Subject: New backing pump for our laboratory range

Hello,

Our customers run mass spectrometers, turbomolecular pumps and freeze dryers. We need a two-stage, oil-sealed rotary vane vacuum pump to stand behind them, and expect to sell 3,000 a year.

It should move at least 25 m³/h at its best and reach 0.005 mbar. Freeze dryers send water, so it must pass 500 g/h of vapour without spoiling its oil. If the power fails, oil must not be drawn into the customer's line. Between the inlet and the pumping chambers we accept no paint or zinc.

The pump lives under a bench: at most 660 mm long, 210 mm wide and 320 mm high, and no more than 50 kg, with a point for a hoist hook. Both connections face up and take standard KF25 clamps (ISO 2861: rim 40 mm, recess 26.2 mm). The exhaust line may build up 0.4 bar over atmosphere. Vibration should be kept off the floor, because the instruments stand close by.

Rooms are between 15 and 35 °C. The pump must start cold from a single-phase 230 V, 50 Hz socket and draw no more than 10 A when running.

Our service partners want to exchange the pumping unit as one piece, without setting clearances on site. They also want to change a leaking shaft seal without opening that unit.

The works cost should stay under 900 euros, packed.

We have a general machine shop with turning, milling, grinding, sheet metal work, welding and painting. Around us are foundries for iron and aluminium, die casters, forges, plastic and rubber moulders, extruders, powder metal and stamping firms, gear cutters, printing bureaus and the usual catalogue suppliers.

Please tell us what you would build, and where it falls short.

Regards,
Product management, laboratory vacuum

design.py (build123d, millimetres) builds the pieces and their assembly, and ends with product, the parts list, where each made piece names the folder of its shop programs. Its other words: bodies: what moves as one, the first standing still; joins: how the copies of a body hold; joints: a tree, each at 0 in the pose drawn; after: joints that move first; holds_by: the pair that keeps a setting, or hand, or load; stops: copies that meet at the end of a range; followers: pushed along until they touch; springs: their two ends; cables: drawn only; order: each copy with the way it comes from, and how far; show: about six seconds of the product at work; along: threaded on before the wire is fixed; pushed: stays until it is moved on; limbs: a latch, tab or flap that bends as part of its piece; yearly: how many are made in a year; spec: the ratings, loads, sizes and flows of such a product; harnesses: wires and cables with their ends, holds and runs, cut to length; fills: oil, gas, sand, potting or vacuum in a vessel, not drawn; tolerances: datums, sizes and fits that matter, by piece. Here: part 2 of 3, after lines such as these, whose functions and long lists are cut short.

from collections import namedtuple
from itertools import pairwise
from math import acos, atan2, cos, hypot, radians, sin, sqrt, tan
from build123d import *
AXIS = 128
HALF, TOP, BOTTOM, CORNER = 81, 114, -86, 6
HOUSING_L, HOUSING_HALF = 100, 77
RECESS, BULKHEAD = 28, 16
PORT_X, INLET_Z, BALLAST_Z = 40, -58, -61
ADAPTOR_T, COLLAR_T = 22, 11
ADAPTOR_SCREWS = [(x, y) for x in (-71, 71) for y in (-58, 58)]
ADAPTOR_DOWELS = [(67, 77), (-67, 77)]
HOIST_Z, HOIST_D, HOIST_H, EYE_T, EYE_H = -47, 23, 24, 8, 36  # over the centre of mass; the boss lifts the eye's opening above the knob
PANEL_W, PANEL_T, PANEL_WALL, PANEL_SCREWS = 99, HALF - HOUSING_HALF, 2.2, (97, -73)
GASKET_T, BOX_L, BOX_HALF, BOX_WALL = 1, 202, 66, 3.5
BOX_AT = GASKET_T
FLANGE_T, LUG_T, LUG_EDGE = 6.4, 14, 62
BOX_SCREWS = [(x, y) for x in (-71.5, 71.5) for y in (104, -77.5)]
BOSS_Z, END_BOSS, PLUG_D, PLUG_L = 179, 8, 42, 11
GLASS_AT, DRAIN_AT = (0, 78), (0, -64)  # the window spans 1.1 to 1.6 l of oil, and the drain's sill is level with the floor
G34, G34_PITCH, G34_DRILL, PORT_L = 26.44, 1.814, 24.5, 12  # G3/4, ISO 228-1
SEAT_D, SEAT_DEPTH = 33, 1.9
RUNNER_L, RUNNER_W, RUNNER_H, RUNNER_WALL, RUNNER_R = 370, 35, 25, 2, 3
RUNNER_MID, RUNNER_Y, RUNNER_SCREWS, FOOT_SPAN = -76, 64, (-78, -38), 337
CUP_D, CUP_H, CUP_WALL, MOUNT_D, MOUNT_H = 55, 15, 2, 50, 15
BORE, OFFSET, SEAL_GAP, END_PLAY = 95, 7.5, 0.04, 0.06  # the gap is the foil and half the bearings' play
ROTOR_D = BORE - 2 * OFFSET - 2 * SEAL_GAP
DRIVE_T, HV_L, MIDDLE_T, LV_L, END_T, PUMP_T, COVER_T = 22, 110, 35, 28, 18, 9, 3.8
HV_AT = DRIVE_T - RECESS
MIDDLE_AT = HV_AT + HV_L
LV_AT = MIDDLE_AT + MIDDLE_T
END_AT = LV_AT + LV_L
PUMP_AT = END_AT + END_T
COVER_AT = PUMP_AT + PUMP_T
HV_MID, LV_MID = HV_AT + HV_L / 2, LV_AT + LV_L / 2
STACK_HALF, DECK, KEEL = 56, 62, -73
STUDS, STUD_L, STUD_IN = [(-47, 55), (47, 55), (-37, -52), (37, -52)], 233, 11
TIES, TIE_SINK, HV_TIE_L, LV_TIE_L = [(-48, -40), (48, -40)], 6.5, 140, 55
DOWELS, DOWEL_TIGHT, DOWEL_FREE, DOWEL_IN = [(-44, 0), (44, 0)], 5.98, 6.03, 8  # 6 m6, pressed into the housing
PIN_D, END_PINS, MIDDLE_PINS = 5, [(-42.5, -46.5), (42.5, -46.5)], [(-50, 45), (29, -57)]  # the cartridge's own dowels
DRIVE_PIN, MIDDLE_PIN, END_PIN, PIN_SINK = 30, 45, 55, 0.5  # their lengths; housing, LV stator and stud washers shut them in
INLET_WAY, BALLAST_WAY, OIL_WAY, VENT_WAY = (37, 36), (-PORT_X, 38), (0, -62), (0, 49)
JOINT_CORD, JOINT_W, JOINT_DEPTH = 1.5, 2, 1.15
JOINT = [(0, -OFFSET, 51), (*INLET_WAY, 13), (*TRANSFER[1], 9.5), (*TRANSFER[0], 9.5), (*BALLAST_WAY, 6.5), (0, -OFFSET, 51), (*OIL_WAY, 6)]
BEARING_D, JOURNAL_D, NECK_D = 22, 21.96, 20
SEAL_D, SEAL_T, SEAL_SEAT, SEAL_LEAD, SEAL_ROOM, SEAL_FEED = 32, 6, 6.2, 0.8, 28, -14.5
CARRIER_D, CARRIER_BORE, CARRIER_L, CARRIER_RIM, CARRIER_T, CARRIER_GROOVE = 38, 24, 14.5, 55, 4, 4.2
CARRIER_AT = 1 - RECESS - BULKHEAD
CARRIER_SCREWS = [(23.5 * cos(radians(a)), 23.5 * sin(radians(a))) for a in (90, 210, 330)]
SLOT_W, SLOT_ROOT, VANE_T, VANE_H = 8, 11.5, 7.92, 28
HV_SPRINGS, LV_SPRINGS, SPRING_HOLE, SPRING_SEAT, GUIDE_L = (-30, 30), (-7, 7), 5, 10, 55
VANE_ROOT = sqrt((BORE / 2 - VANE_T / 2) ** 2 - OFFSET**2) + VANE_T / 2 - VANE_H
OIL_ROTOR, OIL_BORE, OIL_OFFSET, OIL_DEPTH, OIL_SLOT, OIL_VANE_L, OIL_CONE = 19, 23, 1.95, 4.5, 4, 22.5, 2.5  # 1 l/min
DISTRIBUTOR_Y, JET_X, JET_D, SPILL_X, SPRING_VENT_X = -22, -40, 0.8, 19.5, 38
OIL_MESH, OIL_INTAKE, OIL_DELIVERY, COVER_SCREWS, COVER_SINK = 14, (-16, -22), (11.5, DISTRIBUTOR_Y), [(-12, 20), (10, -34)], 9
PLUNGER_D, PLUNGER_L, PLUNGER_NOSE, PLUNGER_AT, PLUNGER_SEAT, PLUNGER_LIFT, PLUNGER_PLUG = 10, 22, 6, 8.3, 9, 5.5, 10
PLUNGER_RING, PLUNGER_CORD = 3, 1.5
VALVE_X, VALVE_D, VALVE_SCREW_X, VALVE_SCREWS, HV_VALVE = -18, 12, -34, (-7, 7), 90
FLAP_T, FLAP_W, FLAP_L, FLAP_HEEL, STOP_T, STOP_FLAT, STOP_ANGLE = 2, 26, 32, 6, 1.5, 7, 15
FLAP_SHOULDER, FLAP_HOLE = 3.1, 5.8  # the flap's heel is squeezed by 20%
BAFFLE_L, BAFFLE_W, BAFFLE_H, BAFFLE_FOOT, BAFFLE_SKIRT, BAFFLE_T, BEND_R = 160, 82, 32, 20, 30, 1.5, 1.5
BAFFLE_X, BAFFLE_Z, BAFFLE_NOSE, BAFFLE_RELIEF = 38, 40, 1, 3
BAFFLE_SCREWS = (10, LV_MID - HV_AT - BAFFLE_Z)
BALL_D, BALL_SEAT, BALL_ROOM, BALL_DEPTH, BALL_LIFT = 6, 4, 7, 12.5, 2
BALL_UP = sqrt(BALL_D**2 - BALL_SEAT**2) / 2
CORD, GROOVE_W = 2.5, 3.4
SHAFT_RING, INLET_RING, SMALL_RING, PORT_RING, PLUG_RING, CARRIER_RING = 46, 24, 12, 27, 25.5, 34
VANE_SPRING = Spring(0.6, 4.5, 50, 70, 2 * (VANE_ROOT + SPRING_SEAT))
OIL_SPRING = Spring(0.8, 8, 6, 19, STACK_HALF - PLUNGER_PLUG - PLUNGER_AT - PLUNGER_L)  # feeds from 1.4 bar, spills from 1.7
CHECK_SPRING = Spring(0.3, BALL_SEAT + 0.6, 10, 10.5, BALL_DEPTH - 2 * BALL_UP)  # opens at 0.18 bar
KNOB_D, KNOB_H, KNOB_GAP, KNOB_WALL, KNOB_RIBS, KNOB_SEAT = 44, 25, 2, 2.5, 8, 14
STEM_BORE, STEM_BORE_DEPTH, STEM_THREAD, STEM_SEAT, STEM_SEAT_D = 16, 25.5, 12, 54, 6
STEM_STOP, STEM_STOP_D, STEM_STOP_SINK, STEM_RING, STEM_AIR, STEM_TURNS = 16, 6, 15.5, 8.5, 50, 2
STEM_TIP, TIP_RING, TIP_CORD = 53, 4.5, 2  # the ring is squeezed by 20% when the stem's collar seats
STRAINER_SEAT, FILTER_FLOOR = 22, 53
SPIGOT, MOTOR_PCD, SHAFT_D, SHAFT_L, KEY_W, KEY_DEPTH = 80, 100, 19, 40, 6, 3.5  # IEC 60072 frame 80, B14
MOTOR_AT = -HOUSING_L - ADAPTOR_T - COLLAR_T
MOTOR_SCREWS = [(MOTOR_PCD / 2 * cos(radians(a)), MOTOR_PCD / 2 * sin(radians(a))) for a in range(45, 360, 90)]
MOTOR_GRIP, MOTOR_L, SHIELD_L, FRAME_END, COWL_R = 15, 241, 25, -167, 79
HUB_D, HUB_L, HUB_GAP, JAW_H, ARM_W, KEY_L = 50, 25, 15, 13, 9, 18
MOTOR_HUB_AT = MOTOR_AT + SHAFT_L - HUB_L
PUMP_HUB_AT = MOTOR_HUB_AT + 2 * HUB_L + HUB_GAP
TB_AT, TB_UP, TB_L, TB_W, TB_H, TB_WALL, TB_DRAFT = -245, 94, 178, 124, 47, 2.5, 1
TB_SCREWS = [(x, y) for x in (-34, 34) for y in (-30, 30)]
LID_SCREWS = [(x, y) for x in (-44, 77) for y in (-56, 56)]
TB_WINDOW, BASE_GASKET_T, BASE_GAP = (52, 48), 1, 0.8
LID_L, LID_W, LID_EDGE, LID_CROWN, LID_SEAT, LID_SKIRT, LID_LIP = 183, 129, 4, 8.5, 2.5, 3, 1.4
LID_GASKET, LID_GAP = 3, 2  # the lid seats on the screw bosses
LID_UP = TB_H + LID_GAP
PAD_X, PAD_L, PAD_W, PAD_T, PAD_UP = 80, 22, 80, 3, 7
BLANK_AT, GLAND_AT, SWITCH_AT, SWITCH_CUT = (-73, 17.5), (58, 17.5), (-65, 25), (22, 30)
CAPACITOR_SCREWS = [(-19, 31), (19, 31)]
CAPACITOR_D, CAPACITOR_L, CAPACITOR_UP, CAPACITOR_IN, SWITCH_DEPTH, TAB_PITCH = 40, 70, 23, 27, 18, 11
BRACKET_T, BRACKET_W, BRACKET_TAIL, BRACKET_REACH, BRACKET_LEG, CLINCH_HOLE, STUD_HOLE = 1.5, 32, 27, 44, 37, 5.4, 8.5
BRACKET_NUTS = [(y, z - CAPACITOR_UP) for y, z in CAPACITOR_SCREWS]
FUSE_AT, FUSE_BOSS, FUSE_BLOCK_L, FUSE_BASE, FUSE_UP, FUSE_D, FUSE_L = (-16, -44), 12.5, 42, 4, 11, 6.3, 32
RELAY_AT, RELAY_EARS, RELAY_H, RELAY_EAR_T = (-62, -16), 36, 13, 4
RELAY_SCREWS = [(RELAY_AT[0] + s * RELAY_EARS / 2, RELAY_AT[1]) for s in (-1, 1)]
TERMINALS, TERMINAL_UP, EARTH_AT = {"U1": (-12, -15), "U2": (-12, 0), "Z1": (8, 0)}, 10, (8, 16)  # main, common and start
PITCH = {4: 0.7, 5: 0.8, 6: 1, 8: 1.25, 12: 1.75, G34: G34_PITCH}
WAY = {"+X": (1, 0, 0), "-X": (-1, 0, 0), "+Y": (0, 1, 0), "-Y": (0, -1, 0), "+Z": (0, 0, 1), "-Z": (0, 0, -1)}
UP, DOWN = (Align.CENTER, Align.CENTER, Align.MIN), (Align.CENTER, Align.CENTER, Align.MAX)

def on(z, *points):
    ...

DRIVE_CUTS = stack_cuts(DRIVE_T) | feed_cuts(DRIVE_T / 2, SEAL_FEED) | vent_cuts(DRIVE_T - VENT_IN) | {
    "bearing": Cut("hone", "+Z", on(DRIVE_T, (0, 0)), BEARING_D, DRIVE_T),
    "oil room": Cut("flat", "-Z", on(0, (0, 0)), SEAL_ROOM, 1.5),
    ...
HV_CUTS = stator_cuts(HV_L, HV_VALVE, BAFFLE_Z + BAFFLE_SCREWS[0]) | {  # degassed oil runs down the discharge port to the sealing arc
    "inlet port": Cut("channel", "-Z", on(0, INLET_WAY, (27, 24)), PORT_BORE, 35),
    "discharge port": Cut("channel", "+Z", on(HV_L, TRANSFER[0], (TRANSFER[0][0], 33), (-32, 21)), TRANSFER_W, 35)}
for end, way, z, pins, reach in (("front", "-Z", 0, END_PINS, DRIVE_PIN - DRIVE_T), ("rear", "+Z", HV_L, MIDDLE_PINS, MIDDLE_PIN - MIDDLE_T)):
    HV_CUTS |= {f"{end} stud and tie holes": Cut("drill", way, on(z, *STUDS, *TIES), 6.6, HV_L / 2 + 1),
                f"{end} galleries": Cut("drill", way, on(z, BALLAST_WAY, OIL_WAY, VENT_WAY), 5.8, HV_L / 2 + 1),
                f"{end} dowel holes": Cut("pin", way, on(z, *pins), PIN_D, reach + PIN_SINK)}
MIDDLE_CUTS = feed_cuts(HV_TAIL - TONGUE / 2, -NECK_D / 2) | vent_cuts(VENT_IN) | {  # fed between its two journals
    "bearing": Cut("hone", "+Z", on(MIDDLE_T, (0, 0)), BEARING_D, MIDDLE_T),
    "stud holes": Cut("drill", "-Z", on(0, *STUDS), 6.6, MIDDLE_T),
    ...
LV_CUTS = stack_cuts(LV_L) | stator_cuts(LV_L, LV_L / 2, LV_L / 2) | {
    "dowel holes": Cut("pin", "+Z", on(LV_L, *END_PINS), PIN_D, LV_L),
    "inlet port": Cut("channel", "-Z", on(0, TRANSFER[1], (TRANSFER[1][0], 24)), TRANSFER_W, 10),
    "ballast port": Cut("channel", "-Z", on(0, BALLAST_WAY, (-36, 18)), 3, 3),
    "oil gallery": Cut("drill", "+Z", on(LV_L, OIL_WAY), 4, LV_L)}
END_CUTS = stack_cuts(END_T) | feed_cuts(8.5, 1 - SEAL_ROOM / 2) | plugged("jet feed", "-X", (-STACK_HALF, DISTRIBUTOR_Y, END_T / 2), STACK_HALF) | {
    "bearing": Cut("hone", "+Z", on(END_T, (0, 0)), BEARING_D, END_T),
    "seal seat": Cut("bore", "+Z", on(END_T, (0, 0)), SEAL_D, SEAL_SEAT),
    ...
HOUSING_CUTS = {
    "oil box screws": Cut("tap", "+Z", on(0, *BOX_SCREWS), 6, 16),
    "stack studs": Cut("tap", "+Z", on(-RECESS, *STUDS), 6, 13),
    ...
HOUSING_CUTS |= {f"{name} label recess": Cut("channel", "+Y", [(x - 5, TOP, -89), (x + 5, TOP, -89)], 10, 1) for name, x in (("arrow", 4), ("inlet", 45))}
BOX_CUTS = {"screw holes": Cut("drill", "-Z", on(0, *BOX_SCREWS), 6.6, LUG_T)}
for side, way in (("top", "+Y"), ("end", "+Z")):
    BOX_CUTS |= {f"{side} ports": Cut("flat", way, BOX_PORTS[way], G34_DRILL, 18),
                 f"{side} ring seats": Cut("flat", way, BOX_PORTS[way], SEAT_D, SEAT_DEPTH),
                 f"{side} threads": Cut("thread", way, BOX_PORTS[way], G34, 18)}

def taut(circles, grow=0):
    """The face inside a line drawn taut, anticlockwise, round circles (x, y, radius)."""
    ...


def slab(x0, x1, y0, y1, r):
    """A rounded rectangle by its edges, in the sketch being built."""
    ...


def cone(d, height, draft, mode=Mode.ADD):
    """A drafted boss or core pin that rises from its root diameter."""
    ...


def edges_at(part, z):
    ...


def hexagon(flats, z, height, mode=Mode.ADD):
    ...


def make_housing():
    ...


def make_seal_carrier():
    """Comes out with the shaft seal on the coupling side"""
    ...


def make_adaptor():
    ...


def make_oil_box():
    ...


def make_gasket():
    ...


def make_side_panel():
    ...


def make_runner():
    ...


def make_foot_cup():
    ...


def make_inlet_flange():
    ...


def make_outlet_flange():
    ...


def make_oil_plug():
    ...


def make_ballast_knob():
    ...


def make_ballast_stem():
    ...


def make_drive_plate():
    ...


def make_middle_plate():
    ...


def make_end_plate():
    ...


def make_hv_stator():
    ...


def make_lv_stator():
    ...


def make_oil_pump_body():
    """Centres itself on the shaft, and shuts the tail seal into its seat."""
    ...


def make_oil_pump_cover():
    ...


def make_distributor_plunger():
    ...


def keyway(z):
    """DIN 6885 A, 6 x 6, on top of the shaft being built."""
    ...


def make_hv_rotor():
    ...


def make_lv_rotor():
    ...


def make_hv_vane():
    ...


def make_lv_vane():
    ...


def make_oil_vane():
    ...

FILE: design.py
def make_valve_flap():
    with BuildPart() as part:
        with BuildSketch():
            slab(-FLAP_W / 2, FLAP_W / 2, -FLAP_HEEL, FLAP_L - FLAP_HEEL, 3)
            with Locations(*[(s, 0) for s in VALVE_SCREWS]):
                Circle(FLAP_HOLE / 2, mode=Mode.SUBTRACT)
        extrude(amount=FLAP_T)
    return part.part


def make_flap_stop():
    """Clamps the flap's heel; its raised tongue limits the lift."""
    with BuildPart() as part:
        with BuildSketch(Plane.YZ):
            with BuildLine():
                heel = Line((-FLAP_HEEL, 0), (STOP_FLAT, 0))
                bend = JernArc(heel @ 1, heel % 1, BEND_R + STOP_T, STOP_ANGLE)
                PolarLine(bend @ 1, FLAP_L - FLAP_HEEL - STOP_FLAT, STOP_ANGLE)
                offset(amount=STOP_T, side=Side.LEFT)
            make_face()
        extrude(amount=FLAP_W / 2, both=True)
        with Locations(*[(s, 0) for s in VALVE_SCREWS]):
            Hole(FLAP_HOLE / 2)
    return part.part


def make_baffle():
    """A hood over both valves and under the outlet. Its skirts dip into the oil, so that the gas leaves at the end far from the outlet."""
    wall, t = -BAFFLE_FOOT / 2, BAFFLE_T
    front, middle, end, hem = wall - BAFFLE_W, wall - BAFFLE_W / 2, BAFFLE_L + BAFFLE_NOSE, BAFFLE_H - BAFFLE_SKIRT
    with BuildPart() as part:
        with BuildSketch(Plane.YZ):
            with BuildLine():
                FilletPolyline((-wall, t / 2), (wall, t / 2), (wall, BAFFLE_H), (front, BAFFLE_H), (front, hem), radius=BEND_R + t / 2)
            trace(line_width=t)
        extrude(amount=BAFFLE_L, dir=WAY["+X"])
        with Locations((BAFFLE_L, middle, BAFFLE_H)), GridLocations(0, BAFFLE_W, 1, 2):
            Box(2 * BAFFLE_RELIEF - 2 * BAFFLE_NOSE, 2 * BAFFLE_RELIEF, 2 * BAFFLE_RELIEF, mode=Mode.SUBTRACT)
        with BuildSketch(Plane.XZ.offset(-middle)):
            with BuildLine():
                FilletPolyline((end - BAFFLE_RELIEF, BAFFLE_H), (end, BAFFLE_H), (end, hem), radius=BEND_R + t / 2)
            trace(line_width=t)
        extrude(amount=BAFFLE_W / 2 - BAFFLE_RELIEF, both=True)
        with Locations((end, middle, hem)):
            Box(t, BAFFLE_W + t, BAFFLE_SKIRT - BAFFLE_RELIEF, align=UP)
        with Locations(*[(s, 0) for s in BAFFLE_SCREWS]):
            Hole(2.25)
    return part.part


# ---------------------------------------------------------------- coupling

def spider_outline(d, hub, arm):
    with BuildSketch() as outline:
        Circle(hub / 2)
        with PolarLocations(0, 3):
            Rectangle(d, arm)
    return outline.sketch


def jaw_outline():
    with BuildSketch() as outline:
        with PolarLocations(0, 3):
            Polygon((0, 0), (HUB_D, 0), (HUB_D * cos(radians(60)), HUB_D * sin(radians(60))), align=None)
        Circle(HUB_D / 2, mode=Mode.INTERSECT)
        add(spider_outline(HUB_D + 2, 27, ARM_W), mode=Mode.SUBTRACT)
        fillet(outline.vertices().sort_by_distance((0, 0, 0))[:6], 1.5)
    return outline.sketch


def hub_bore(d):
    with BuildSketch() as outline:
        Circle(d / 2)
        Rectangle(KEY_W + 0.04, SHAFT_D / 2 + 2.8, align=(Align.CENTER, Align.MIN))  # DIN 6885
        fillet(outline.vertices().group_by(Axis.Y)[-1], 0.25)
    return outline.sketch


def make_coupling_hub():
    with BuildPart() as part:
        Cylinder(HUB_D / 2, HUB_L, align=UP)
        extrude(jaw_outline(), HUB_L + JAW_H)
        extrude(hub_bore(SHAFT_D), HUB_L, mode=Mode.SUBTRACT)
        with Locations(Plane((0, SHAFT_D / 2, HUB_L / 2), z_dir=WAY["+Y"])):
            Cylinder(2.5, HUB_D, align=UP, mode=Mode.SUBTRACT)
    return part.part


def make_spider():
    with BuildPart() as part:
        Cylinder(13, HUB_GAP - 1, align=UP)
        with BuildSketch(*[Plane.XZ.rotated((0, 0, angle)) for angle in (30, 90, 150)]) as arm:
            Rectangle(ARM_W, HUB_GAP - 1, align=(Align.CENTER, Align.MIN))
            chamfer(arm.vertices(), 1.5)  # leads the jaws in
        extrude(amount=HUB_D / 2 - 1, both=True)
        Hole(6)
    return part.part


# ---------------------------------------------------------------- terminal box

def tb_wall(way, u, z, depth=0):
    """A place on a drafted side of the terminal box, z out of the wall; depth leads into it."""
    out, lean = Vector(WAY[way]), radians(TB_DRAFT)
    along, reach = (Vector(0, 1), TB_L / 2) if out.X else (Vector(1, 0), TB_W / 2)
    return Plane(out * (reach + z * tan(lean)) + along * u + (0, 0, z), along, out * cos(lean) - (0, 0, sin(lean))).offset(-depth).location


def tb_body(wall=0):
    with BuildPart() as body:
        grown = 2 * TB_H * tan(radians(TB_DRAFT)) - 2 * wall
        with BuildSketch(Plane((0, 0, TB_H), z_dir=WAY["-Z"])):
            RectangleRounded(TB_L + grown, TB_W + grown, 5 - wall)
        extrude(amount=TB_H - wall, taper=TB_DRAFT)
        fillet(edges_at(body, wall), 0.8)
    return body.part


def tb_openings(way):
    """What one side core takes out of the wall."""
    with BuildPart() as pins:
        if way == "+X":
            with Locations(*[(TB_L / 2, y, z) for y, z in CAPACITOR_SCREWS]):
                Cylinder(2.25, 6, rotation=(0, 90, 0))
        else:
            x, z = GLAND_AT if way == "+Y" else BLANK_AT
            with Locations((x, WAY[way][1] * TB_W / 2, z)):
                Cylinder(8.2, 6, rotation=(90, 0, 0))
        if way == "+Y":
            with Locations((SWITCH_AT[0], TB_W / 2, SWITCH_AT[1])):
                Box(SWITCH_CUT[0], 6, SWITCH_CUT[1])
    return pins.part


def make_terminal_box():
    with BuildPart() as part:
        add(tb_body())
        add(tb_body(TB_WALL), mode=Mode.SUBTRACT)
        with Locations(*LID_SCREWS):
            cone(10.5, TB_H, 1)
            cone(6, LID_UP - 15, 1, Mode.SUBTRACT)
        with Locations(*on(TB_H, *LID_SCREWS)):
            cone(7.6, LID_GAP, 2)
        with Locations(*[Plane(p, z_dir=WAY["-Z"]) for p in on(LID_UP, *LID_SCREWS)]):
            cone(2.85, 12.5, 0.6, Mode.SUBTRACT)
        with BuildSketch(), Locations(FUSE_AT):  # seat of the fuse block
            Circle(4)
            SlotOverall(FUSE_BLOCK_L - 4, 1.9)
        extrude(amount=FUSE_BOSS, taper=1)
        with Locations(*RELAY_SCREWS):
            cone(7.4, FUSE_BOSS, 1)
        with Locations(*[Plane(p, z_dir=WAY["-Z"]) for p in on(FUSE_BOSS, FUSE_AT, *RELAY_SCREWS)]):
            cone(2.85, FUSE_BOSS - TB_WALL, 0.6, Mode.SUBTRACT)
        Box(*TB_WINDOW, 3 * TB_WALL, mode=Mode.SUBTRACT)
        with Locations(*TB_SCREWS):
            Hole(2.4)
        for way in ("+X", "+Y", "-Y"):
            add(tb_openings(way), mode=Mode.SUBTRACT)
    return part.part


def lid_body(wall=0):
    """The crowned lid with its screw notches, or with a wall the hollow under it."""
    with BuildPart() as body:
        with BuildSketch(Plane.XZ):
            with BuildLine():
                crown = ThreePointArc((-LID_L / 2, LID_EDGE - wall), (0, LID_CROWN - wall), (LID_L / 2, LID_EDGE - wall))
                Polyline(crown @ 1, (LID_L / 2, 0), (-LID_L / 2, 0), crown @ 0)
            make_face()
        extrude(amount=LID_W, both=True)
        with BuildSketch():
            with Locations((PAD_X, 0)):
                RectangleRounded(PAD_L + 2 - 2 * wall, PAD_W + 2 - 2 * wall, 4.5 - wall)
        extrude(amount=PAD_UP - wall, taper=3)
        with BuildSketch():
            RectangleRounded(LID_L - 3 * wall, LID_W - 3 * wall, 6 - 1.5 * wall)
        extrude(amount=LID_CROWN + 1, taper=1, mode=Mode.INTERSECT)
        with BuildSketch(Plane((0, 0, LID_CROWN), (1, 0, 0), WAY["-Z"])):
            for x, y in LID_SCREWS:
                with Locations((x, y + (8 if y > 0 else -8))):
                    RectangleRounded((24 if x < 0 else 14) + 2 * wall, 28 + 2 * wall, 5 + wall)
        extrude(amount=LID_CROWN - LID_SEAT + wall, taper=3, mode=Mode.SUBTRACT)
    return body.part


def lid_skirt(lip=0):
    """The drip edge that hangs over the box's rim, or with a lip the room inside it."""
    with BuildPart() as skirt:
        with BuildSketch(Plane.XY.offset(-LID_SKIRT)):
            RectangleRounded(LID_L - 2 * lip, LID_W - 2 * lip, 6 - lip)
        extrude(amount=LID_SKIRT)
    return skirt.part


def make_terminal_lid():
    with BuildPart() as part:
        add([lid_body(), lid_skirt()])
        add([lid_body(TB_WALL), lid_skirt(LID_LIP)], mode=Mode.SUBTRACT)
        with Locations(*LID_SCREWS):
            Hole(2.1)
    return part.part


def make_lid_gasket():
    inset = 2 * LID_LIP + 0.2
    with BuildPart() as part:
        with BuildSketch():
            RectangleRounded(LID_L - inset, LID_W - inset, 5)
            offset(amount=-LID_GASKET, mode=Mode.SUBTRACT)
        extrude(amount=LID_GASKET)
    return part.part


def make_base_gasket():
    with BuildPart() as part:
        with BuildSketch():
            RectangleRounded(84, 76, 5)
            RectangleRounded(*TB_WINDOW, 1, mode=Mode.SUBTRACT)
            with Locations(*TB_SCREWS):
                Circle(2.4, mode=Mode.SUBTRACT)
        extrude(amount=BASE_GASKET_T)
    return part.part


def make_lid_pad():
    with BuildPart() as part:
        with BuildSketch():
            RectangleRounded(PAD_L, PAD_W, 3)
        extrude(amount=PAD_T)
    return part.part


def make_capacitor_bracket():
    leg = BRACKET_REACH + BRACKET_T / 2
    with BuildPart() as part:
        with BuildSketch(Plane.XZ):
            with BuildLine():
                FilletPolyline((-BRACKET_TAIL, BRACKET_T / 2), (leg, BRACKET_T / 2), (leg, BRACKET_LEG), radius=BEND_R + BRACKET_T / 2)
            trace(line_width=BRACKET_T)
        extrude(amount=BRACKET_W / 2, both=True)
        with Locations(*BRACKET_NUTS):
            Hole(CLINCH_HOLE / 2)
        with Locations(Plane((leg, 0, CAPACITOR_IN), z_dir=WAY["+X"])):
            Hole(STUD_HOLE / 2)
    return part.part


# ---------------------------------------------------------------- bought parts

def make_motor():
    """Its flange face is at z = 0."""
    box = Plane((0, TB_UP, TB_AT - MOTOR_AT), WAY["+Z"], WAY["+Y"])
    with BuildPart() as part:
        with Locations((0, 0, FRAME_END)):  # fan cowl
            Cone(COWL_R - 2.5, COWL_R, MOTOR_L + FRAME_END, align=DOWN)
        fillet(part.edges().sort_by(Axis.Z)[0], 12)
        with BuildSketch(Plane.XY.offset(FRAME_END)):
            RectangleRounded(2 * COWL_R - 3, 2 * COWL_R - 3, 44)
        extrude(amount=-36, taper=4)
        with BuildSketch(Plane.XY.offset(-MOTOR_L)):  # grille
            for y in range(-54, 55, 12):
                with Locations((0, y)):
                    SlotOverall(2 * sqrt(62**2 - y**2), 7)
        extrude(amount=3, mode=Mode.SUBTRACT)
        with BuildSketch(Plane.XY.offset(FRAME_END)):  # air gap under the cowl's mouth
            RectangleRounded(2 * COWL_R - 7, 2 * COWL_R - 7, 42)
        extrude(amount=-12, mode=Mode.SUBTRACT)
        with BuildPart() as frame:
            with BuildSketch(Plane.XY.offset(-SHIELD_L)):
                for k in range(-4, 5):
                    with Locations((0, 12 * k)):
                        Rectangle(156 if abs(k) < 4 else 146, 2.6)
                    with Locations((12 * k, 0)):
                        Rectangle(2.6, 154)
            extrude(amount=FRAME_END + SHIELD_L)
            with BuildSketch(Plane.XZ):  # the side fins slope down to the end shield
                Polygon((0, FRAME_END), (78, FRAME_END), (78, -SHIELD_L - 15), (69, -SHIELD_L), (0, -SHIELD_L), align=None)
                mirror(about=Plane.YZ)
            extrude(amount=COWL_R, both=True, mode=Mode.INTERSECT)
            with BuildSketch(Plane.YZ):
                slab(-77, 77, FRAME_END - 20, -SHIELD_L, 9)
            extrude(amount=COWL_R, both=True, mode=Mode.INTERSECT)
        Cylinder(64, 12 - FRAME_END, align=DOWN)
        Cylinder(68, SHIELD_L, align=DOWN)
        with Locations((0, 0, -SHIELD_L / 2)):  # pads on the end shield
            Cylinder(8, 138, rotation=(0, 90, 0))
        add(Pos(0, 0, 2 - SHIELD_L) * make_tube(140, 134, 0.8), mode=Mode.SUBTRACT)  # its seam
        Cylinder(SPIGOT / 2 - 0.01, 3, align=UP)
        for angle in (37, 143, 217, 323):  # tie bolts and their lugs
            with Locations(Rot(0, 0, angle) * Pos(69, 0, -10)):
                Box(14, 14, 11, align=DOWN)
                Cylinder(2.5, 2 - FRAME_END, align=DOWN)
        for way in ("-X", "+X"):  # foot bosses and cowl screws
            side = Plane(Vector(WAY[way]) * 80, WAY["+Z"], WAY[way])
            for z, d, hole in ((-116, 17, 7), (-100, 9, 0), (-86, 15, 7), (-39, 9, 0), (-29, 11, 5), (FRAME_END - 11, 13, 6)):
                with Locations(side * Pos(z, 0)):
                    Cylinder(d / 2, 17, align=DOWN)
                    if hole:
                        Hole(hole / 2, 8)
        with Locations((80, 0, -102)):  # rating plate
            Box(4, 46, 70)
        with Locations(box):
            with Locations((0, 0, -BASE_GAP)):
                Box(130, 80, TB_UP - COWL_R - 3, align=DOWN)
                Box(90, 76, 44, align=DOWN)
                Box(48, 44, TERMINAL_UP + BASE_GAP, align=UP)  # terminal board
            with Locations(*on(TERMINAL_UP, *TERMINALS.values(), EARTH_AT)):
                Cylinder(2, 8, align=UP)
            with Locations(*TB_SCREWS):
                Hole(2, 11)
        with Locations(*MOTOR_SCREWS):
            Hole(3, 14)
        Hole(10.05, 40)
    return part.part


def make_motor_shaft():
    with BuildPart() as part:
        Cylinder(10, 39.9, align=DOWN)
        Cylinder(SHAFT_D / 2 - 0.01, SHAFT_L, align=UP)
        keyway(SHAFT_L - HUB_L / 2)
    return part.part


def make_key():
    with BuildPart() as part:
        with BuildSketch():
            SlotOverall(KEY_L, KEY_W)
        extrude(amount=KEY_W)
    return part.part


def make_tube(outer, inner, length):
    with BuildPart() as part:
        Cylinder(outer / 2, length, align=UP)
        Hole(inner / 2)
    return part.part


def make_spring(spring):
    """The room that the coils fill as fitted"""
    return make_tube(spring.outer, spring.outer - 2 * spring.wire, spring.fitted_length)


def make_pin(d, length, align=UP):
    with BuildPart() as part:
        Cylinder(d / 2, length, align=align)
        chamfer(part.edges().filter_by(GeomType.CIRCLE), d / 10)
    return part.part


def make_ball():
    with BuildPart() as part:
        Sphere(BALL_D / 2)
    return part.part


def make_o_ring(bore, cord=CORD):
    with BuildPart() as part:
        Torus((bore + cord) / 2, cord / 2)
    return part.part


def make_joint_ring():
    """A round O-ring as it lies in a stator's groove."""
    path = taut(JOINT).wire()
    with BuildPart() as part:
        with BuildSketch(Plane(path @ 0, WAY["+Z"], path % 0)):
            Circle(JOINT_CORD / 2)
        sweep(path=path)
    return part.part


def make_cap_screw(d, length):
    head, key = {4: (7, 3), 6: (10, 5), 8: (13, 6)}[d]
    with BuildPart() as part:
        Cylinder(head / 2, d, align=UP)
        Cylinder(d / 2, length, align=DOWN)
        ends = part.edges().filter_by(GeomType.CIRCLE).sort_by(Axis.Z)
        chamfer([ends[0], ends[-1]], 0.5)
        hexagon(key, d, -0.55 * d, Mode.SUBTRACT)
    return part.part


def make_hoist_eye():
    with BuildPart() as part:  # DIN 580 M8
        Cylinder(10, 6, align=UP)
        Cylinder(4, 13, align=DOWN)
        with Locations((0, 0, EYE_H / 2)):
            Torus((EYE_H - EYE_T) / 2, EYE_T / 2, rotation=(90, 0, 0))
    return part.part


def make_pan_screw(d, length, head, high, crossed=True):
    with BuildPart() as part:
        Cylinder(head / 2, high, align=UP)
        fillet(part.edges().sort_by(Axis.Z)[-1], high * 0.6)
        Cylinder(d / 2, length, align=DOWN)
        with Locations((0, 0, high)):
            for angle in (45, 135)[: 1 + crossed]:
                Box(d if crossed else head, d / 4, high, rotation=(0, 0, angle), mode=Mode.SUBTRACT)
    return part.part


def make_cover_screw():
    with BuildPart() as part:  # ISO 10642 M4x20
        Cone(2, 4.48, 2.48, align=DOWN)
        Cylinder(2, 20, align=DOWN)
        hexagon(2.5, 0, -1.8, Mode.SUBTRACT)
    return part.part


def make_blanking_plug():
    with BuildPart() as part:
        Cylinder(11, 3.5, align=UP)
        fillet(part.edges().sort_by(Axis.Z)[-1], 1)
        Cylinder(8, 8, align=DOWN)
        with Locations((0, 0, 3.5)):
            Box(11, 1.6, 4, mode=Mode.SUBTRACT)
    return part.part


def make_set_screw(d, length):
    with BuildPart() as part:
        add(make_pin(d, length, DOWN))
        hexagon(d / 2, 0, -0.4 * d, Mode.SUBTRACT)
    return part.part


def make_flap_screw():
    """DIN 923 M4: its shoulder seats on the stator and sets the flap's squeeze."""
    with BuildPart() as part:
        add(make_pan_screw(5.5, FLAP_SHOULDER, 8.5, 2.4, False))
        Cylinder(2, FLAP_SHOULDER + 6, align=DOWN)
    return part.part


def make_nut(d, flats, height):
    with BuildPart() as part:
        hexagon(flats, 0, height)
        Hole(d / 2)
    return part.part


def make_mesh(d, rim):
    """A gauze disc in a rim; its weave is drawn as a few holes"""
    with BuildPart() as part:
        Cylinder(d / 2, 0.5, align=UP)
        with GridLocations(d / 4.5, d / 4.5, 3, 3):
            Box(d / 5, d / 5, 2, mode=Mode.SUBTRACT)
        add(make_tube(d, d - 1, rim))
    return part.part


def make_sight_glass():
    """Its metal body and its window are drawn as one"""
    with BuildPart() as part:
        Cylinder(18, 2, align=UP)
        hexagon(30, 2, 6)
        Cylinder(G34 / 2, 10, align=DOWN)
        Cylinder(10, 10, align=DOWN, mode=Mode.SUBTRACT)
        with Locations((0, 0, 8)):
            Hole(11, 3)
    return part.part


def make_ballast_filter():
    with BuildPart() as part:
        hexagon(8, 0, 5)
        cone(7, 11, 5)
        Cylinder(2.5, 5, align=DOWN)
        Hole(1.5)
    return part.part


def make_gland():
    with BuildPart() as part:
        with Locations((0, 0, 5.5)):
            Cylinder(10.6, 19.5, align=UP)
        chamfer(part.edges().sort_by(Axis.Z)[-1], 3)
        Cylinder(7.6, 6, align=UP)
        hexagon(19, 0, 3.5)
        Cylinder(8, 8, align=DOWN)
        Hole(3.2)
    return part.part


def make_switch():
    w, h = SWITCH_CUT
    with BuildPart() as part:
        Box(w + 4, h + 4, 2.5, align=UP)
        with Locations((0, 0, 2)):
            Box(w - 3, h - 5, 5, rotation=(8, 0, 0))
        Box(w - 0.4, h - 0.4, SWITCH_DEPTH, align=DOWN)
        with Locations((0, 0, -TB_WALL - 0.05)):  # snap barbs
            Box(10, h + 1, 2, align=DOWN)
        with Locations((0, 0, -SWITCH_DEPTH)), GridLocations(TAB_PITCH, TAB_PITCH, 2, 2):
            Box(6.3, 0.8, 9, align=DOWN)
    return part.part


def make_capacitor():
    with BuildPart() as part:
        Cylinder(CAPACITOR_D / 2, CAPACITOR_L, align=UP)
        fillet(part.edges().filter_by(GeomType.CIRCLE), 1.5)
        Cylinder(4, 12, align=DOWN)
    return part.part


def make_start_relay():
    with BuildPart() as part:
        Box(26, 36, RELAY_H, align=UP)
        with BuildSketch(Plane.XY.offset(RELAY_H)):
            SlotCenterToCenter(RELAY_EARS, 8)
            with GridLocations(RELAY_EARS, 0, 2, 1):
                Circle(2, mode=Mode.SUBTRACT)
        extrude(amount=-RELAY_EAR_T)
        with Locations((0, 0, RELAY_H)), GridLocations(0, TAB_PITCH, 1, 3):
            Box(6.3, 0.8, 9, align=UP)
    return part.part


def make_capacitor_nut():
    with BuildPart() as part:  # ISO 7040 M8
        add(make_nut(8, 13, 6.8))
        add(make_tube(12.2, 8, 9.2))
    return part.part


def make_clinch_nut():
    with BuildPart() as part:
        Cylinder(3.95, 2, align=UP)
        Cylinder(CLINCH_HOLE / 2, 0.9, align=DOWN)
        Hole(2)
    return part.part


def make_fuse_block():
    with BuildPart() as part:
        Box(FUSE_BLOCK_L, 13, FUSE_BASE, align=UP)
        Hole(1.9)
        with GridLocations(FUSE_L - 6, 0, 2, 1):
            Box(6, FUSE_D + 1, FUSE_UP + 1.6, align=UP)
        with Locations((0, 0, FUSE_UP)):
            Cylinder(FUSE_D / 2, FUSE_BLOCK_L, rotation=(0, 90, 0), mode=Mode.SUBTRACT)
            Box(FUSE_BLOCK_L, 5, FUSE_UP - FUSE_BASE - 0.8, align=DOWN, mode=Mode.SUBTRACT)
        with Locations((0, 0, FUSE_BASE)), GridLocations(FUSE_L + 13, 0, 2, 1):
            Box(13, 6.3, 0.8, align=UP)
    return part.part


# ---------------------------------------------------------------- assembly

def at(x, y=0, up=0, way="+Z"):
    """A place by its height over the shaft, with the piece's z turned that way."""
    return Plane((x, y, AXIS + up), {"X": WAY["+Y"], "Y": (-WAY[way][1], 0, 0), "Z": WAY["+X"]}[way[1]], WAY[way]).location


def axial(x, point=(0, 0), way="+X"):
    return at(x, *point, way)


TB = at(TB_AT, 0, TB_UP)
FEET = [(RUNNER_MID + s * FOOT_SPAN / 2, y) for y in (-RUNNER_Y, RUNNER_Y) for s in (-1, 1)]
RUNNER_TOP = AXIS + BOTTOM
SPRINGS_AT = [HV_MID + s for s in HV_SPRINGS] + [LV_MID + s for s in LV_SPRINGS]
VALVES_AT = (HV_AT + HV_VALVE, LV_MID)
HOIST = at(HOIST_Z, 0, TOP + HOIST_H)
BOX_END = BOX_AT + BOX_L + END_BOSS
INLET, BALLAST = at(INLET_Z, PORT_X, TOP), at(BALLAST_Z, -PORT_X, TOP)
OUTLET, FILLER = at(BOX_AT + BOSS_Z, -PORT_X, TOP), at(BOX_AT + BOSS_Z, PORT_X, TOP)
GLASS, DRAIN = axial(BOX_END, GLASS_AT), axial(BOX_END, DRAIN_AT)
CHECK, PLUNGER = axial(LV_AT - BALL_DEPTH, BALLAST_WAY), at(END_AT + END_T / 2, PLUNGER_AT, DISTRIBUTOR_Y, "+Y")
PLUGS = [axial(x) * Plane(cut.at[0], z_dir=WAY[cut.way]).location
         for x, table in ((-RECESS, DRIVE_CUTS), (MIDDLE_AT, MIDDLE_CUTS), (END_AT, END_CUTS)) for name, cut in table.items() if name.endswith("plug")]
HUBS = [axial(MOTOR_HUB_AT), axial(PUMP_HUB_AT) * Rot(180, 0, 0)]
SWITCH, GLAND = TB * tb_wall("+Y", *SWITCH_AT), TB * tb_wall("+Y", *GLAND_AT)
BRACKET = TB * tb_wall("+X", 0, CAPACITOR_UP, TB_WALL) * Rot(0, 180, 0)
CAPACITOR = BRACKET * Pos(BRACKET_REACH, 0, CAPACITOR_IN) * Rot(0, -90, 0)
FUSE, RELAY = TB * Pos(*FUSE_AT, FUSE_BOSS), TB * Pos(*RELAY_AT, FUSE_BOSS + RELAY_EAR_T - RELAY_H)

if __name__ == "__main__":
    runner, cup, panel, plug, hub = make_runner(), make_foot_cup(), make_side_panel(), make_oil_plug(), make_coupling_hub()
    hv_vane, lv_vane, flap, flap_stop = make_hv_vane(), make_lv_vane(), make_valve_flap(), make_flap_stop()
    dowel, m4, m6, tapping = make_pin(6, 16), make_cap_screw(4, 10), make_cap_screw(6, 25), make_pan_screw(3.5, 13, 6.6, 2.9)
    on_key = Plane((0, SHAFT_D / 2 - KEY_DEPTH, HUB_L / 2), WAY["+Z"], WAY["+Y"]).location
    assembly = Compound(children=[
        axial(0) * make_housing(),  # Housing-1
        axial(-HOUSING_L) * make_adaptor(),  # Motor adaptor-1
        axial(0) * make_gasket(),  # Gasket-1
        axial(BOX_AT) * make_oil_box(),  # Oil box-1
        *[axial(BOX_AT + LUG_T, p) * make_tube(9.9, 6.1, 1.6) for p in BOX_SCREWS],  # Box spring washer
        *[axial(BOX_AT + LUG_T + 1.6, p) * make_cap_screw(6, 30) for p in BOX_SCREWS],  # Box screw
        *[at(-HOUSING_L / 2, s * HOUSING_HALF, 0, way) * panel for s, way in ((-1, "-Y"), (1, "+Y"))],  # Side panel
        *[at(-HOUSING_L / 2, s * HALF, up, way) * make_pan_screw(5, 12, 9.5, 3, False) for s, way in ((-1, "-Y"), (1, "+Y")) for up in PANEL_SCREWS],  # Panel screw
        *[Pos(RUNNER_MID, y, RUNNER_TOP - RUNNER_H / 2) * runner for y in (-RUNNER_Y, RUNNER_Y)],  # Runner
        *[at(x, y, BOTTOM - RUNNER_WALL, "-Z") * make_cap_screw(8, 16) for y in (-RUNNER_Y, RUNNER_Y) for x in RUNNER_SCREWS],  # Runner screw, thread lock
        *[Pos(x, y) * cup for x, y in FEET],  # Foot cup
        *[Pos(x, y, CUP_WALL) * make_tube(MOUNT_D, 8, MOUNT_H) for x, y in FEET],  # Rubber mount
        *[Pos(x, y, RUNNER_TOP - RUNNER_H + RUNNER_WALL) * make_cap_screw(8, 10) for x, y in FEET],  # Foot screw, thread lock
        axial(-RECESS) * make_drive_plate(),  # Drive plate-1
        axial(HV_AT) * make_hv_stator(),  # HV stator-1
        axial(MIDDLE_AT) * make_middle_plate(),  # Middle plate-1
        axial(LV_AT) * make_lv_stator(),  # LV stator-1
        axial(END_AT) * make_end_plate(),  # End plate-1
        *[axial(x + s * JOINT_DEPTH / 2) * make_joint_ring() for x, s in ((HV_AT, 1), (MIDDLE_AT, -1), (LV_AT, 1), (END_AT, -1))],  # Joint O-ring
        *[axial(TIE_SINK - RECESS, p, "-X") * make_cap_screw(6, HV_TIE_L) for p in TIES],  # HV tie screw
        *[axial(PUMP_AT, p) * make_cap_screw(6, LV_TIE_L) for p in TIES],  # LV tie screw
        *[axial(PIN_SINK - RECESS, p) * make_pin(PIN_D, DRIVE_PIN) for p in END_PINS],  # Drive dowel
        *[axial(LV_AT - PIN_SINK, p, "-X") * make_pin(PIN_D, MIDDLE_PIN) for p in MIDDLE_PINS],  # Middle dowel
        *[axial(PUMP_AT - PIN_SINK, p, "-X") * make_pin(PIN_D, END_PIN) for p in END_PINS],  # End dowel
        axial(PUMP_AT) * make_oil_pump_body(),  # Oil pump body-1
        axial(COVER_AT) * make_oil_pump_cover(),  # Oil pump cover-1
        *[axial(COVER_AT + COVER_T, p) * make_cover_screw() for p in COVER_SCREWS],  # Cover screw, thread lock
        *[axial(-RECESS - DOWEL_IN, p) * dowel for p in DOWELS],  # Dowel
        *[axial(-HOUSING_L - DOWEL_IN, p) * dowel for p in ADAPTOR_DOWELS],  # Dowel
        *[place * make_set_screw(6, 6) for place in PLUGS],  # Feed plug, thread lock
        *[axial(STUD_L - STUD_IN - RECESS, p) * make_pin(6, STUD_L, DOWN) for p in STUDS],  # Stud
        *[axial(PUMP_AT, p) * make_tube(12, 6.4, 1.6) for p in STUDS],  # Stud washer
        *[axial(PUMP_AT + 1.6, p) * make_nut(6, 10, 5.2) for p in STUDS],  # Stud nut
        axial(CARRIER_AT) * make_seal_carrier(),  # Seal carrier-1
        axial(CARRIER_AT + CARRIER_GROOVE) * make_o_ring(CARRIER_RING),  # Carrier O-ring-1
        *[axial(CARRIER_AT - CARRIER_T, p, "-X") * make_cap_screw(4, 12) for p in CARRIER_SCREWS],  # Carrier screw, thread lock
        axial(CARRIER_AT + CARRIER_L - SEAL_SEAT) * make_tube(SEAL_D, JOURNAL_D, SEAL_T),  # Shaft seal-1

        axial(PUMP_AT - SEAL_SEAT) * make_tube(SEAL_D, JOURNAL_D, SEAL_T),  # Tail seal-1
        axial(SEAT_DEPTH / 2 - RECESS) * make_o_ring(SHAFT_RING),  # Plate O-ring-1
        axial(SEAT_DEPTH / 2 - RECESS, INLET_WAY) * make_o_ring(INLET_RING),  # Inlet O-ring-1
        axial(SEAT_DEPTH / 2 - RECESS, BALLAST_WAY) * make_o_ring(SMALL_RING),  # Ballast O-ring-1
        axial(HV_AT) * Rot(0, 0, 180) * make_hv_rotor(),  # HV rotor-1
        axial(LV_AT) * make_lv_rotor(),  # LV rotor-1
        *[at(HV_MID, s * VANE_ROOT, 0, way) * hv_vane for s, way in ((-1, "-Y"), (1, "+Y"))],  # HV vane
        *[at(LV_MID, s * VANE_ROOT, 0, way) * lv_vane for s, way in ((-1, "-Y"), (1, "+Y"))],  # LV vane
        *[at(x, -VANE_SPRING.fitted_length / 2, 0, "+Y") * make_spring(VANE_SPRING) for x in SPRINGS_AT],  # Vane spring
        *[at(x, -GUIDE_L / 2, 0, "+Y") * make_pin(3, GUIDE_L) for x in SPRINGS_AT],  # Guide pin
        axial(COVER_AT - OIL_DEPTH + 0.05) * make_oil_vane(),  # Oil vane-1
        axial(COVER_AT - 1, OIL_INTAKE) * make_mesh(OIL_MESH, 1),  # Oil strainer-1
        CHECK * Pos(0, 0, BALL_UP) * make_ball(),  # Valve ball-1
        CHECK * Pos(0, 0, 2 * BALL_UP) * make_spring(CHECK_SPRING),  # Check spring-1
        PLUNGER * make_distributor_plunger(),  # Distributor plunger-1
        PLUNGER * Pos(0, 0, -0.4 * PLUNGER_CORD) * make_o_ring(PLUNGER_RING, PLUNGER_CORD),  # Distributor O-ring-1
        PLUNGER * Pos(0, 0, PLUNGER_L) * make_spring(OIL_SPRING),  # Oil valve spring-1
        PLUNGER * Pos(0, 0, STACK_HALF - PLUNGER_AT) * make_set_screw(12, PLUNGER_PLUG),  # Distributor plug, thread lock-1
        *[at(x, VALVE_SCREW_X, DECK) * flap for x in VALVES_AT],  # Valve flap
        *[at(x, VALVE_SCREW_X, DECK + FLAP_SHOULDER - STOP_T) * flap_stop for x in VALVES_AT],  # Flap stop
        *[at(x + s, VALVE_SCREW_X, DECK + FLAP_SHOULDER) * make_flap_screw() for x in VALVES_AT for s in VALVE_SCREWS],  # Flap screw, thread lock
        at(HV_AT + BAFFLE_Z, BAFFLE_X, DECK) * make_baffle(),  # Baffle-1
        *[at(HV_AT + BAFFLE_Z + s, BAFFLE_X, DECK + BAFFLE_T) * m4 for s in BAFFLE_SCREWS],  # Baffle screw, thread lock
        INLET * make_inlet_flange(),  # Inlet flange-1
        INLET * Pos(0, 0, -STRAINER_SEAT) * make_mesh(24, STRAINER_SEAT - PORT_L - 0.2),  # Inlet strainer-1
        OUTLET * make_outlet_flange(),  # Outlet flange-1
        *[port * plug for port in (FILLER, DRAIN)],  # Oil plug
        GLASS * make_sight_glass(),  # Sight glass-1
        *[port * Pos(0, 0, -SEAT_DEPTH / 2) * make_o_ring(PORT_RING) for port in (INLET, OUTLET, GLASS)],  # Port O-ring
        *[port * Pos(0, 0, -SEAT_DEPTH / 2) * make_o_ring(PLUG_RING) for port in (FILLER, DRAIN)],  # Plug O-ring
        BALLAST * make_ballast_stem(),  # Ballast stem-1
        BALLAST * Pos(0, 0, KNOB_GAP) * make_ballast_knob(),  # Ballast knob-1
        BALLAST * Pos(0, 0, -STEM_RING) * make_o_ring(SMALL_RING),  # Ballast O-ring-2
        BALLAST * Pos(0, 0, -STEM_TIP - 0.4 * TIP_CORD) * make_o_ring(TIP_RING, TIP_CORD),  # Seat O-ring-1
        at(BALLAST_Z, STEM_STOP_SINK - HOUSING_HALF, TOP - STEM_STOP, "-Y") * make_cap_screw(STEM_STOP_D, 16),  # Stop screw, thread lock-1
        at(BALLAST_Z, -FILTER_FLOOR, TOP - STEM_AIR, "-Y") * make_ballast_filter(),  # Ballast filter-1
        *[place * hub for place in HUBS],  # Coupling hub
        *[place * on_key * make_key() for place in HUBS],  # Key
        *[place * on_key * Pos(0, 0, KEY_W + 12) * make_set_screw(5, 12) for place in HUBS],  # Set screw, thread lock
        axial(MOTOR_HUB_AT + HUB_L + 0.5) * make_spider(),  # Spider-1
        axial(MOTOR_AT) * make_motor(),  # Motor-1
        axial(MOTOR_AT) * make_motor_shaft(),  # Motor shaft-1
        *[axial(MOTOR_AT + MOTOR_GRIP, p) * m6 for p in MOTOR_SCREWS],  # Motor screw
        *[axial(-HOUSING_L - ADAPTOR_T, p, "-X") * make_cap_screw(6, 35) for p in ADAPTOR_SCREWS],  # Adaptor screw
        HOIST * make_hoist_eye(),  # Hoist eye, thread lock-1
        TB * Pos(0, 0, -(BASE_GAP + BASE_GASKET_T) / 2) * make_base_gasket(),  # Base gasket-1
        TB * make_terminal_box(),  # Terminal box-1
        *[TB * Pos(x, y, TB_WALL) * make_tube(9, 4.3, 0.5) for x, y in TB_SCREWS],  # Spring washer
        *[TB * Pos(x, y, TB_WALL + 0.5) * make_cap_screw(4, 12) for x, y in TB_SCREWS],  # Terminal box screw
        TB * Pos(0, 0, LID_UP - LID_GASKET) * make_lid_gasket(),  # Lid gasket-1
        TB * Pos(0, 0, LID_UP) * make_terminal_lid(),  # Terminal lid-1
        *[TB * Pos(x, y, LID_UP + LID_SEAT) * tapping for x, y in LID_SCREWS],  # Lid screw
        TB * Pos(PAD_X, 0, LID_UP + PAD_UP) * make_lid_pad(),  # Lid pad-1
        SWITCH * make_switch(),  # Switch-1
        GLAND * make_gland(),  # Cable gland-1
        TB * tb_wall("-Y", *BLANK_AT) * make_blanking_plug(),  # Blanking plug-1
        *[TB * tb_wall(way, *p, TB_WALL + 5) * Rot(0, 0, 30) * make_nut(16, 20, 5) for way, p in (("+Y", GLAND_AT), ("-Y", BLANK_AT))],  # Lock nut
        FUSE * make_fuse_block(),  # Fuse block-1
        FUSE * Pos(0, 0, FUSE_BASE) * tapping,  # Fuse block screw-1
        FUSE * Pos(-FUSE_L / 2, 0, FUSE_UP) * Rot(0, 90, 0) * make_pin(FUSE_D, FUSE_L),  # Fuse-1
        RELAY * make_start_relay(),  # Start relay-1
        *[TB * Pos(x, y, FUSE_BOSS + RELAY_EAR_T) * tapping for x, y in RELAY_SCREWS],  # Relay screw
        BRACKET * make_capacitor_bracket(),  # Capacitor bracket-1
        *[BRACKET * Pos(*p, BRACKET_T) * make_clinch_nut() for p in BRACKET_NUTS],  # Clinch nut
        CAPACITOR * make_capacitor(),  # Capacitor-1
        CAPACITOR * Pos(0, 0, -BRACKET_T) * Rot(180, 0, 0) * make_capacitor_nut(),  # Capacitor nut-1
        *[TB * tb_wall("+X", *p) * make_pan_screw(4, 8, 8, 3.1) for p in CAPACITOR_SCREWS],  # Capacitor screw
    ])


def made(name, material, finish, **more):
    return {name: {"folder": name.lower().replace(" ", "_"), "material": material, "finish": finish, **more}}


def thread(male, d, pitch, start, way, length):
    return {"male": male, "d": d, "pitch": pitch, "from": start, "to": list(Vector(start) - Vector(WAY[way]) * length)}


def tapped(table):
    return [thread(False, c.d, PITCH[c.d], p, c.way, c.depth) for c in table.values() if c.kind in ("tap", "thread") for p in c.at]


def limits(datums, features):
    return {"general": "ISO 2768-mK", "datums": datums, "features": features}


def held(table, seat, length=0, more=()):
    """Dowel holes and bores have a size and a place; the face opposite the seat is ground to length."""
    fits = {"hone": {"size": "H6", "position": 0.025, "ra": 0.4}, "bore": {"size": "H7", "position": 0.025}, "ream": {"size": "H7", "position": 0.025},
            "pin": {"size": "H7", "position": 0.2}}  # these are reamed in line with their mates
    bores = [{"at": list(Vector(p) - Vector(WAY[c.way]) * c.depth / 2), **fits[c.kind]} for c in table.values() if c.kind in fits and "Z" in c.way for p in c.at]
    faces = [{"at": [*seat[:2], length], "place": 0.008, "ra": 0.4}] if length else []
    return limits([seat, *(bore["at"] for bore in bores[:2])], [*bores, *faces, *more])


def rotor_limits(length, stub, more=()):
    """Journals, drum and the stub at one end are ground between centres."""
    journals, true = [(0, JOURNAL_D / 2, z) for z in (-7, length + 7)], {"position": 0.012, "ra": 0.4}
    return limits([(0, 25, END_PLAY / 2), *journals],
                  [*({"at": p, "size": "js5", **true} for p in journals), *({"at": p, "size": "js6", **true} for p in ((0, ROTOR_D / 2, length / 2), stub)),
                   {"at": (0, 25, length - END_PLAY / 2), "place": 0.008, "ra": 0.4},
                   *({"at": (x, s * SLOT_W / 2, length / 2), "place": 0.02, "ra": 0.8} for x in (-25, 25) for s in (-1, 1)), *more])


def vane_limits(side, end, middle, more=()):
    """Thickness and length are held from one side and one end."""
    return limits([side, end], [*({"at": list(2 * Vector(middle) - Vector(p)), "place": 0.03} for p in (side, end)), *more])


def copies(name, *numbers):
    return [f"{name}-{n}" for n in numbers]


def put(names, way, travel):
    return {"put": [names] if isinstance(names, str) else names, "from": WAY.get(way) or way, "travel": travel}


def normal(place, sign=1):
    return tuple(place.z_axis.direction * sign)


def point(place, *local):
    return list((place * Pos(*local)).position)


def ring(stud, way):
    return {"on": "Motor-1", "by": "ring M4", "at": point(TB, *stud, TERMINAL_UP), "out": WAY[way], "row": WAY["+Z"]}


def switch_tab(pole, row):
    return {"on": "Switch-1", "by": "spade 6.3", "at": point(SWITCH, pole * TAB_PITCH / 2, -row * TAB_PITCH / 2, -SWITCH_DEPTH - 2), "out": normal(SWITCH, -1), "row": WAY["+X"]}


def fuse_tab(side):
    return {"on": "Fuse block-1", "by": "spade 6.3", "at": point(FUSE, side * (FUSE_BLOCK_L / 2 + 2), 0, FUSE_BASE + 0.4), "out": (side, 0, 0), "row": WAY["+Y"]}


def relay_tab(name):
    return {"on": "Start relay-1", "by": "spade 6.3", "at": point(RELAY, 0, TAB_PITCH * (1 - "LMS".index(name)), RELAY_H + 2), "out": WAY["+Z"], "row": WAY["+X"]}


def lead(name, net, colour, start, end, *run):
    return {"name": name, "after": "Terminal box screw-4", "ends": {"start": start, "end": end},
            "runs": [["start", *run, "end"]], "wires": [[net, "start.1", "end.1", f"1.0 mm2 {colour}", AMPS]]}


WHITE, GREY, MOTOR_GREY = "#e2e3e0 paint", "#66707f plastic", "#cfd5d8"
PORT_THREAD = [thread(True, G34, G34_PITCH, (0, 0, -3), "+Z", PORT_L - 3)]
FOUR = (1, 2, 3, 4)
VANES = {f"{stage} vane {n}": (f"{stage} vane-{n}", f"{stage} stator-1", x, s) for stage, x in (("HV", HV_MID), ("LV", LV_MID)) for n, s in ((1, -1), (2, 1))}
FLAPS = ("interstage flap", "exhaust flap")
VANE_IN = BORE / 2 - OFFSET - VANE_H - VANE_ROOT
STACK = [("Drive plate", DRIVE_CUTS, DRIVE_T), ("HV stator", HV_CUTS, HV_L), ("Middle plate", MIDDLE_CUTS, MIDDLE_T), ("LV stator", LV_CUTS, LV_L), ("End plate", END_CUTS, END_T)]
AMPS = 6.5

product = {
    "name": "Two-stage rotary vane vacuum pump",
    "yearly": 3000,
    "pieces": {
        **made("Housing", "aluminium A356", WHITE, threads=tapped(HOUSING_CUTS)),
        **made("Motor adaptor", "aluminium A380", WHITE),
        **made("Oil box", "aluminium A380", WHITE, threads=tapped(BOX_CUTS)),
        **made("Gasket", "pressboard", "grey paper"),  # oil-proof gasket paper, cellulose fibre bound with NBR
        **made("Side panel", "ABS", "#efdfc8 plastic"),
        **made("Runner", "mild steel S235", MOTOR_GREY + " paint"),
        **made("Foot cup", "PP", "white plastic"),
        **made("Drive plate", "cast iron", "cast iron"),
        **made("HV stator", "cast iron", "cast iron"),
        **made("Middle plate", "cast iron", "cast iron"),
        **made("LV stator", "cast iron", "cast iron"),
        **made("End plate", "cast iron", "cast iron"),
        **made("Oil pump body", "cast iron", "cast iron"),
        **made("Oil pump cover", "mild steel S235", "steel"),
        **made("Distributor plunger", "stainless steel 303", "stainless steel"),
        **made("Seal carrier", "aluminium 6061-T6", "aluminium"),
        **made("HV rotor", "steel C45", "steel"),
        **made("LV rotor", "steel C45", "steel"),
        **made("HV vane", "phenolic laminate", "brown plastic"),
        **made("LV vane", "phenolic laminate", "brown plastic"),
        **made("Oil vane", "phenolic laminate", "brown plastic"),
        **made("Vane spring", "spring steel", "steel"),
        **made("Check spring", "stainless steel 304", "stainless steel"),
        **made("Oil valve spring", "spring steel", "steel"),
        **made("Valve flap", "rubber FKM", "black rubber"),
        **made("Flap stop", "steel DC01", "steel"),
        **made("Baffle", "steel DC01", "steel"),
        **made("Inlet flange", "stainless steel 304", "stainless steel", threads=PORT_THREAD),
        **made("Outlet flange", "aluminium 6061-T6", "#141416 anodised", threads=PORT_THREAD),
        **made("Oil plug", "PA6-GF30", GREY, threads=[thread(True, G34, G34_PITCH, (0, 0, 0), "+Z", PLUG_L)]),
        **made("Ballast stem", "stainless steel 303", "stainless steel", threads=[thread(True, STEM_THREAD, PITCH[STEM_THREAD], (0, 0, -STEM_BORE_DEPTH - 4), "+Z", 11)]),
        **made("Ballast knob", "PA6-GF30", GREY),
        **made("Coupling hub", "sintered steel", "steel"),
        **made("Spider", "rubber NBR", "black rubber"),
        **made("Terminal box", "PC-ABS V0", MOTOR_GREY + " plastic"),
        **made("Terminal lid", "PC-ABS V0", MOTOR_GREY + " plastic"),
        **made("Capacitor bracket", "steel DC01", "zinc steel"),
        **made("Lid pad", "rubber NBR", "black rubber"),
        **made("Lid gasket", "foam", "black rubber"),  # closed-cell NBR sponge
        **made("Base gasket", "rubber NBR", "black rubber"),
        "Motor": {"bought": (MOTOR := "fan-cooled capacitor-start induction motor 230 V 750 W 1440 rpm, starting torque 12 Nm, IEC 80 B14, with thermal cut-out"),
                  "finish": MOTOR_GREY + " paint", "material": "aluminium", "grams": 14000,
                  "threads": [thread(False, 6, 1, p, "+Z", 14) for p in on(0, *MOTOR_SCREWS)]
                  + [thread(False, 4, 0.7, (y, TB_UP, TB_AT - MOTOR_AT + x), "+Y", 11) for x, y in TB_SCREWS]},
        "Motor shaft": {"bought": MOTOR, "finish": "steel", "material": "steel", "grams": 185},
        "Switch": {"bought": "two-pole snap-in rocker switch 250 V 16 A, 22 x 30", "finish": "black plastic", "material": "PA6", "grams": 15},
        "Capacitor": {"bought": "motor start capacitor 100 uF 300 V, 40 x 70 plastic can with leads and M8 stud", "finish": "white plastic", "material": "PP", "grams": 90,
                      "threads": [thread(True, 8, 1.25, (0, 0, 0), "+Z", 12)]},
        "Start relay": {"bought": "current-type motor start relay 230 V for 750 W, with 6.3 mm tabs", "finish": "black plastic", "material": "bakelite", "grams": 30},
        "Fuse block": {"bought": "open fuse block for 6.3 x 32 fuses, 250 V 20 A, with 6.3 mm tabs", "finish": "black plastic", "material": "PBT", "grams": 7},
        "Fuse": {"bought": "ceramic fuse 6.3 x 32, T 10 A 250 V", "finish": "white plastic", "material": "ceramic", "grams": 3},
        "Cable gland": {"bought": "GLAND M16", "finish": "black plastic"},
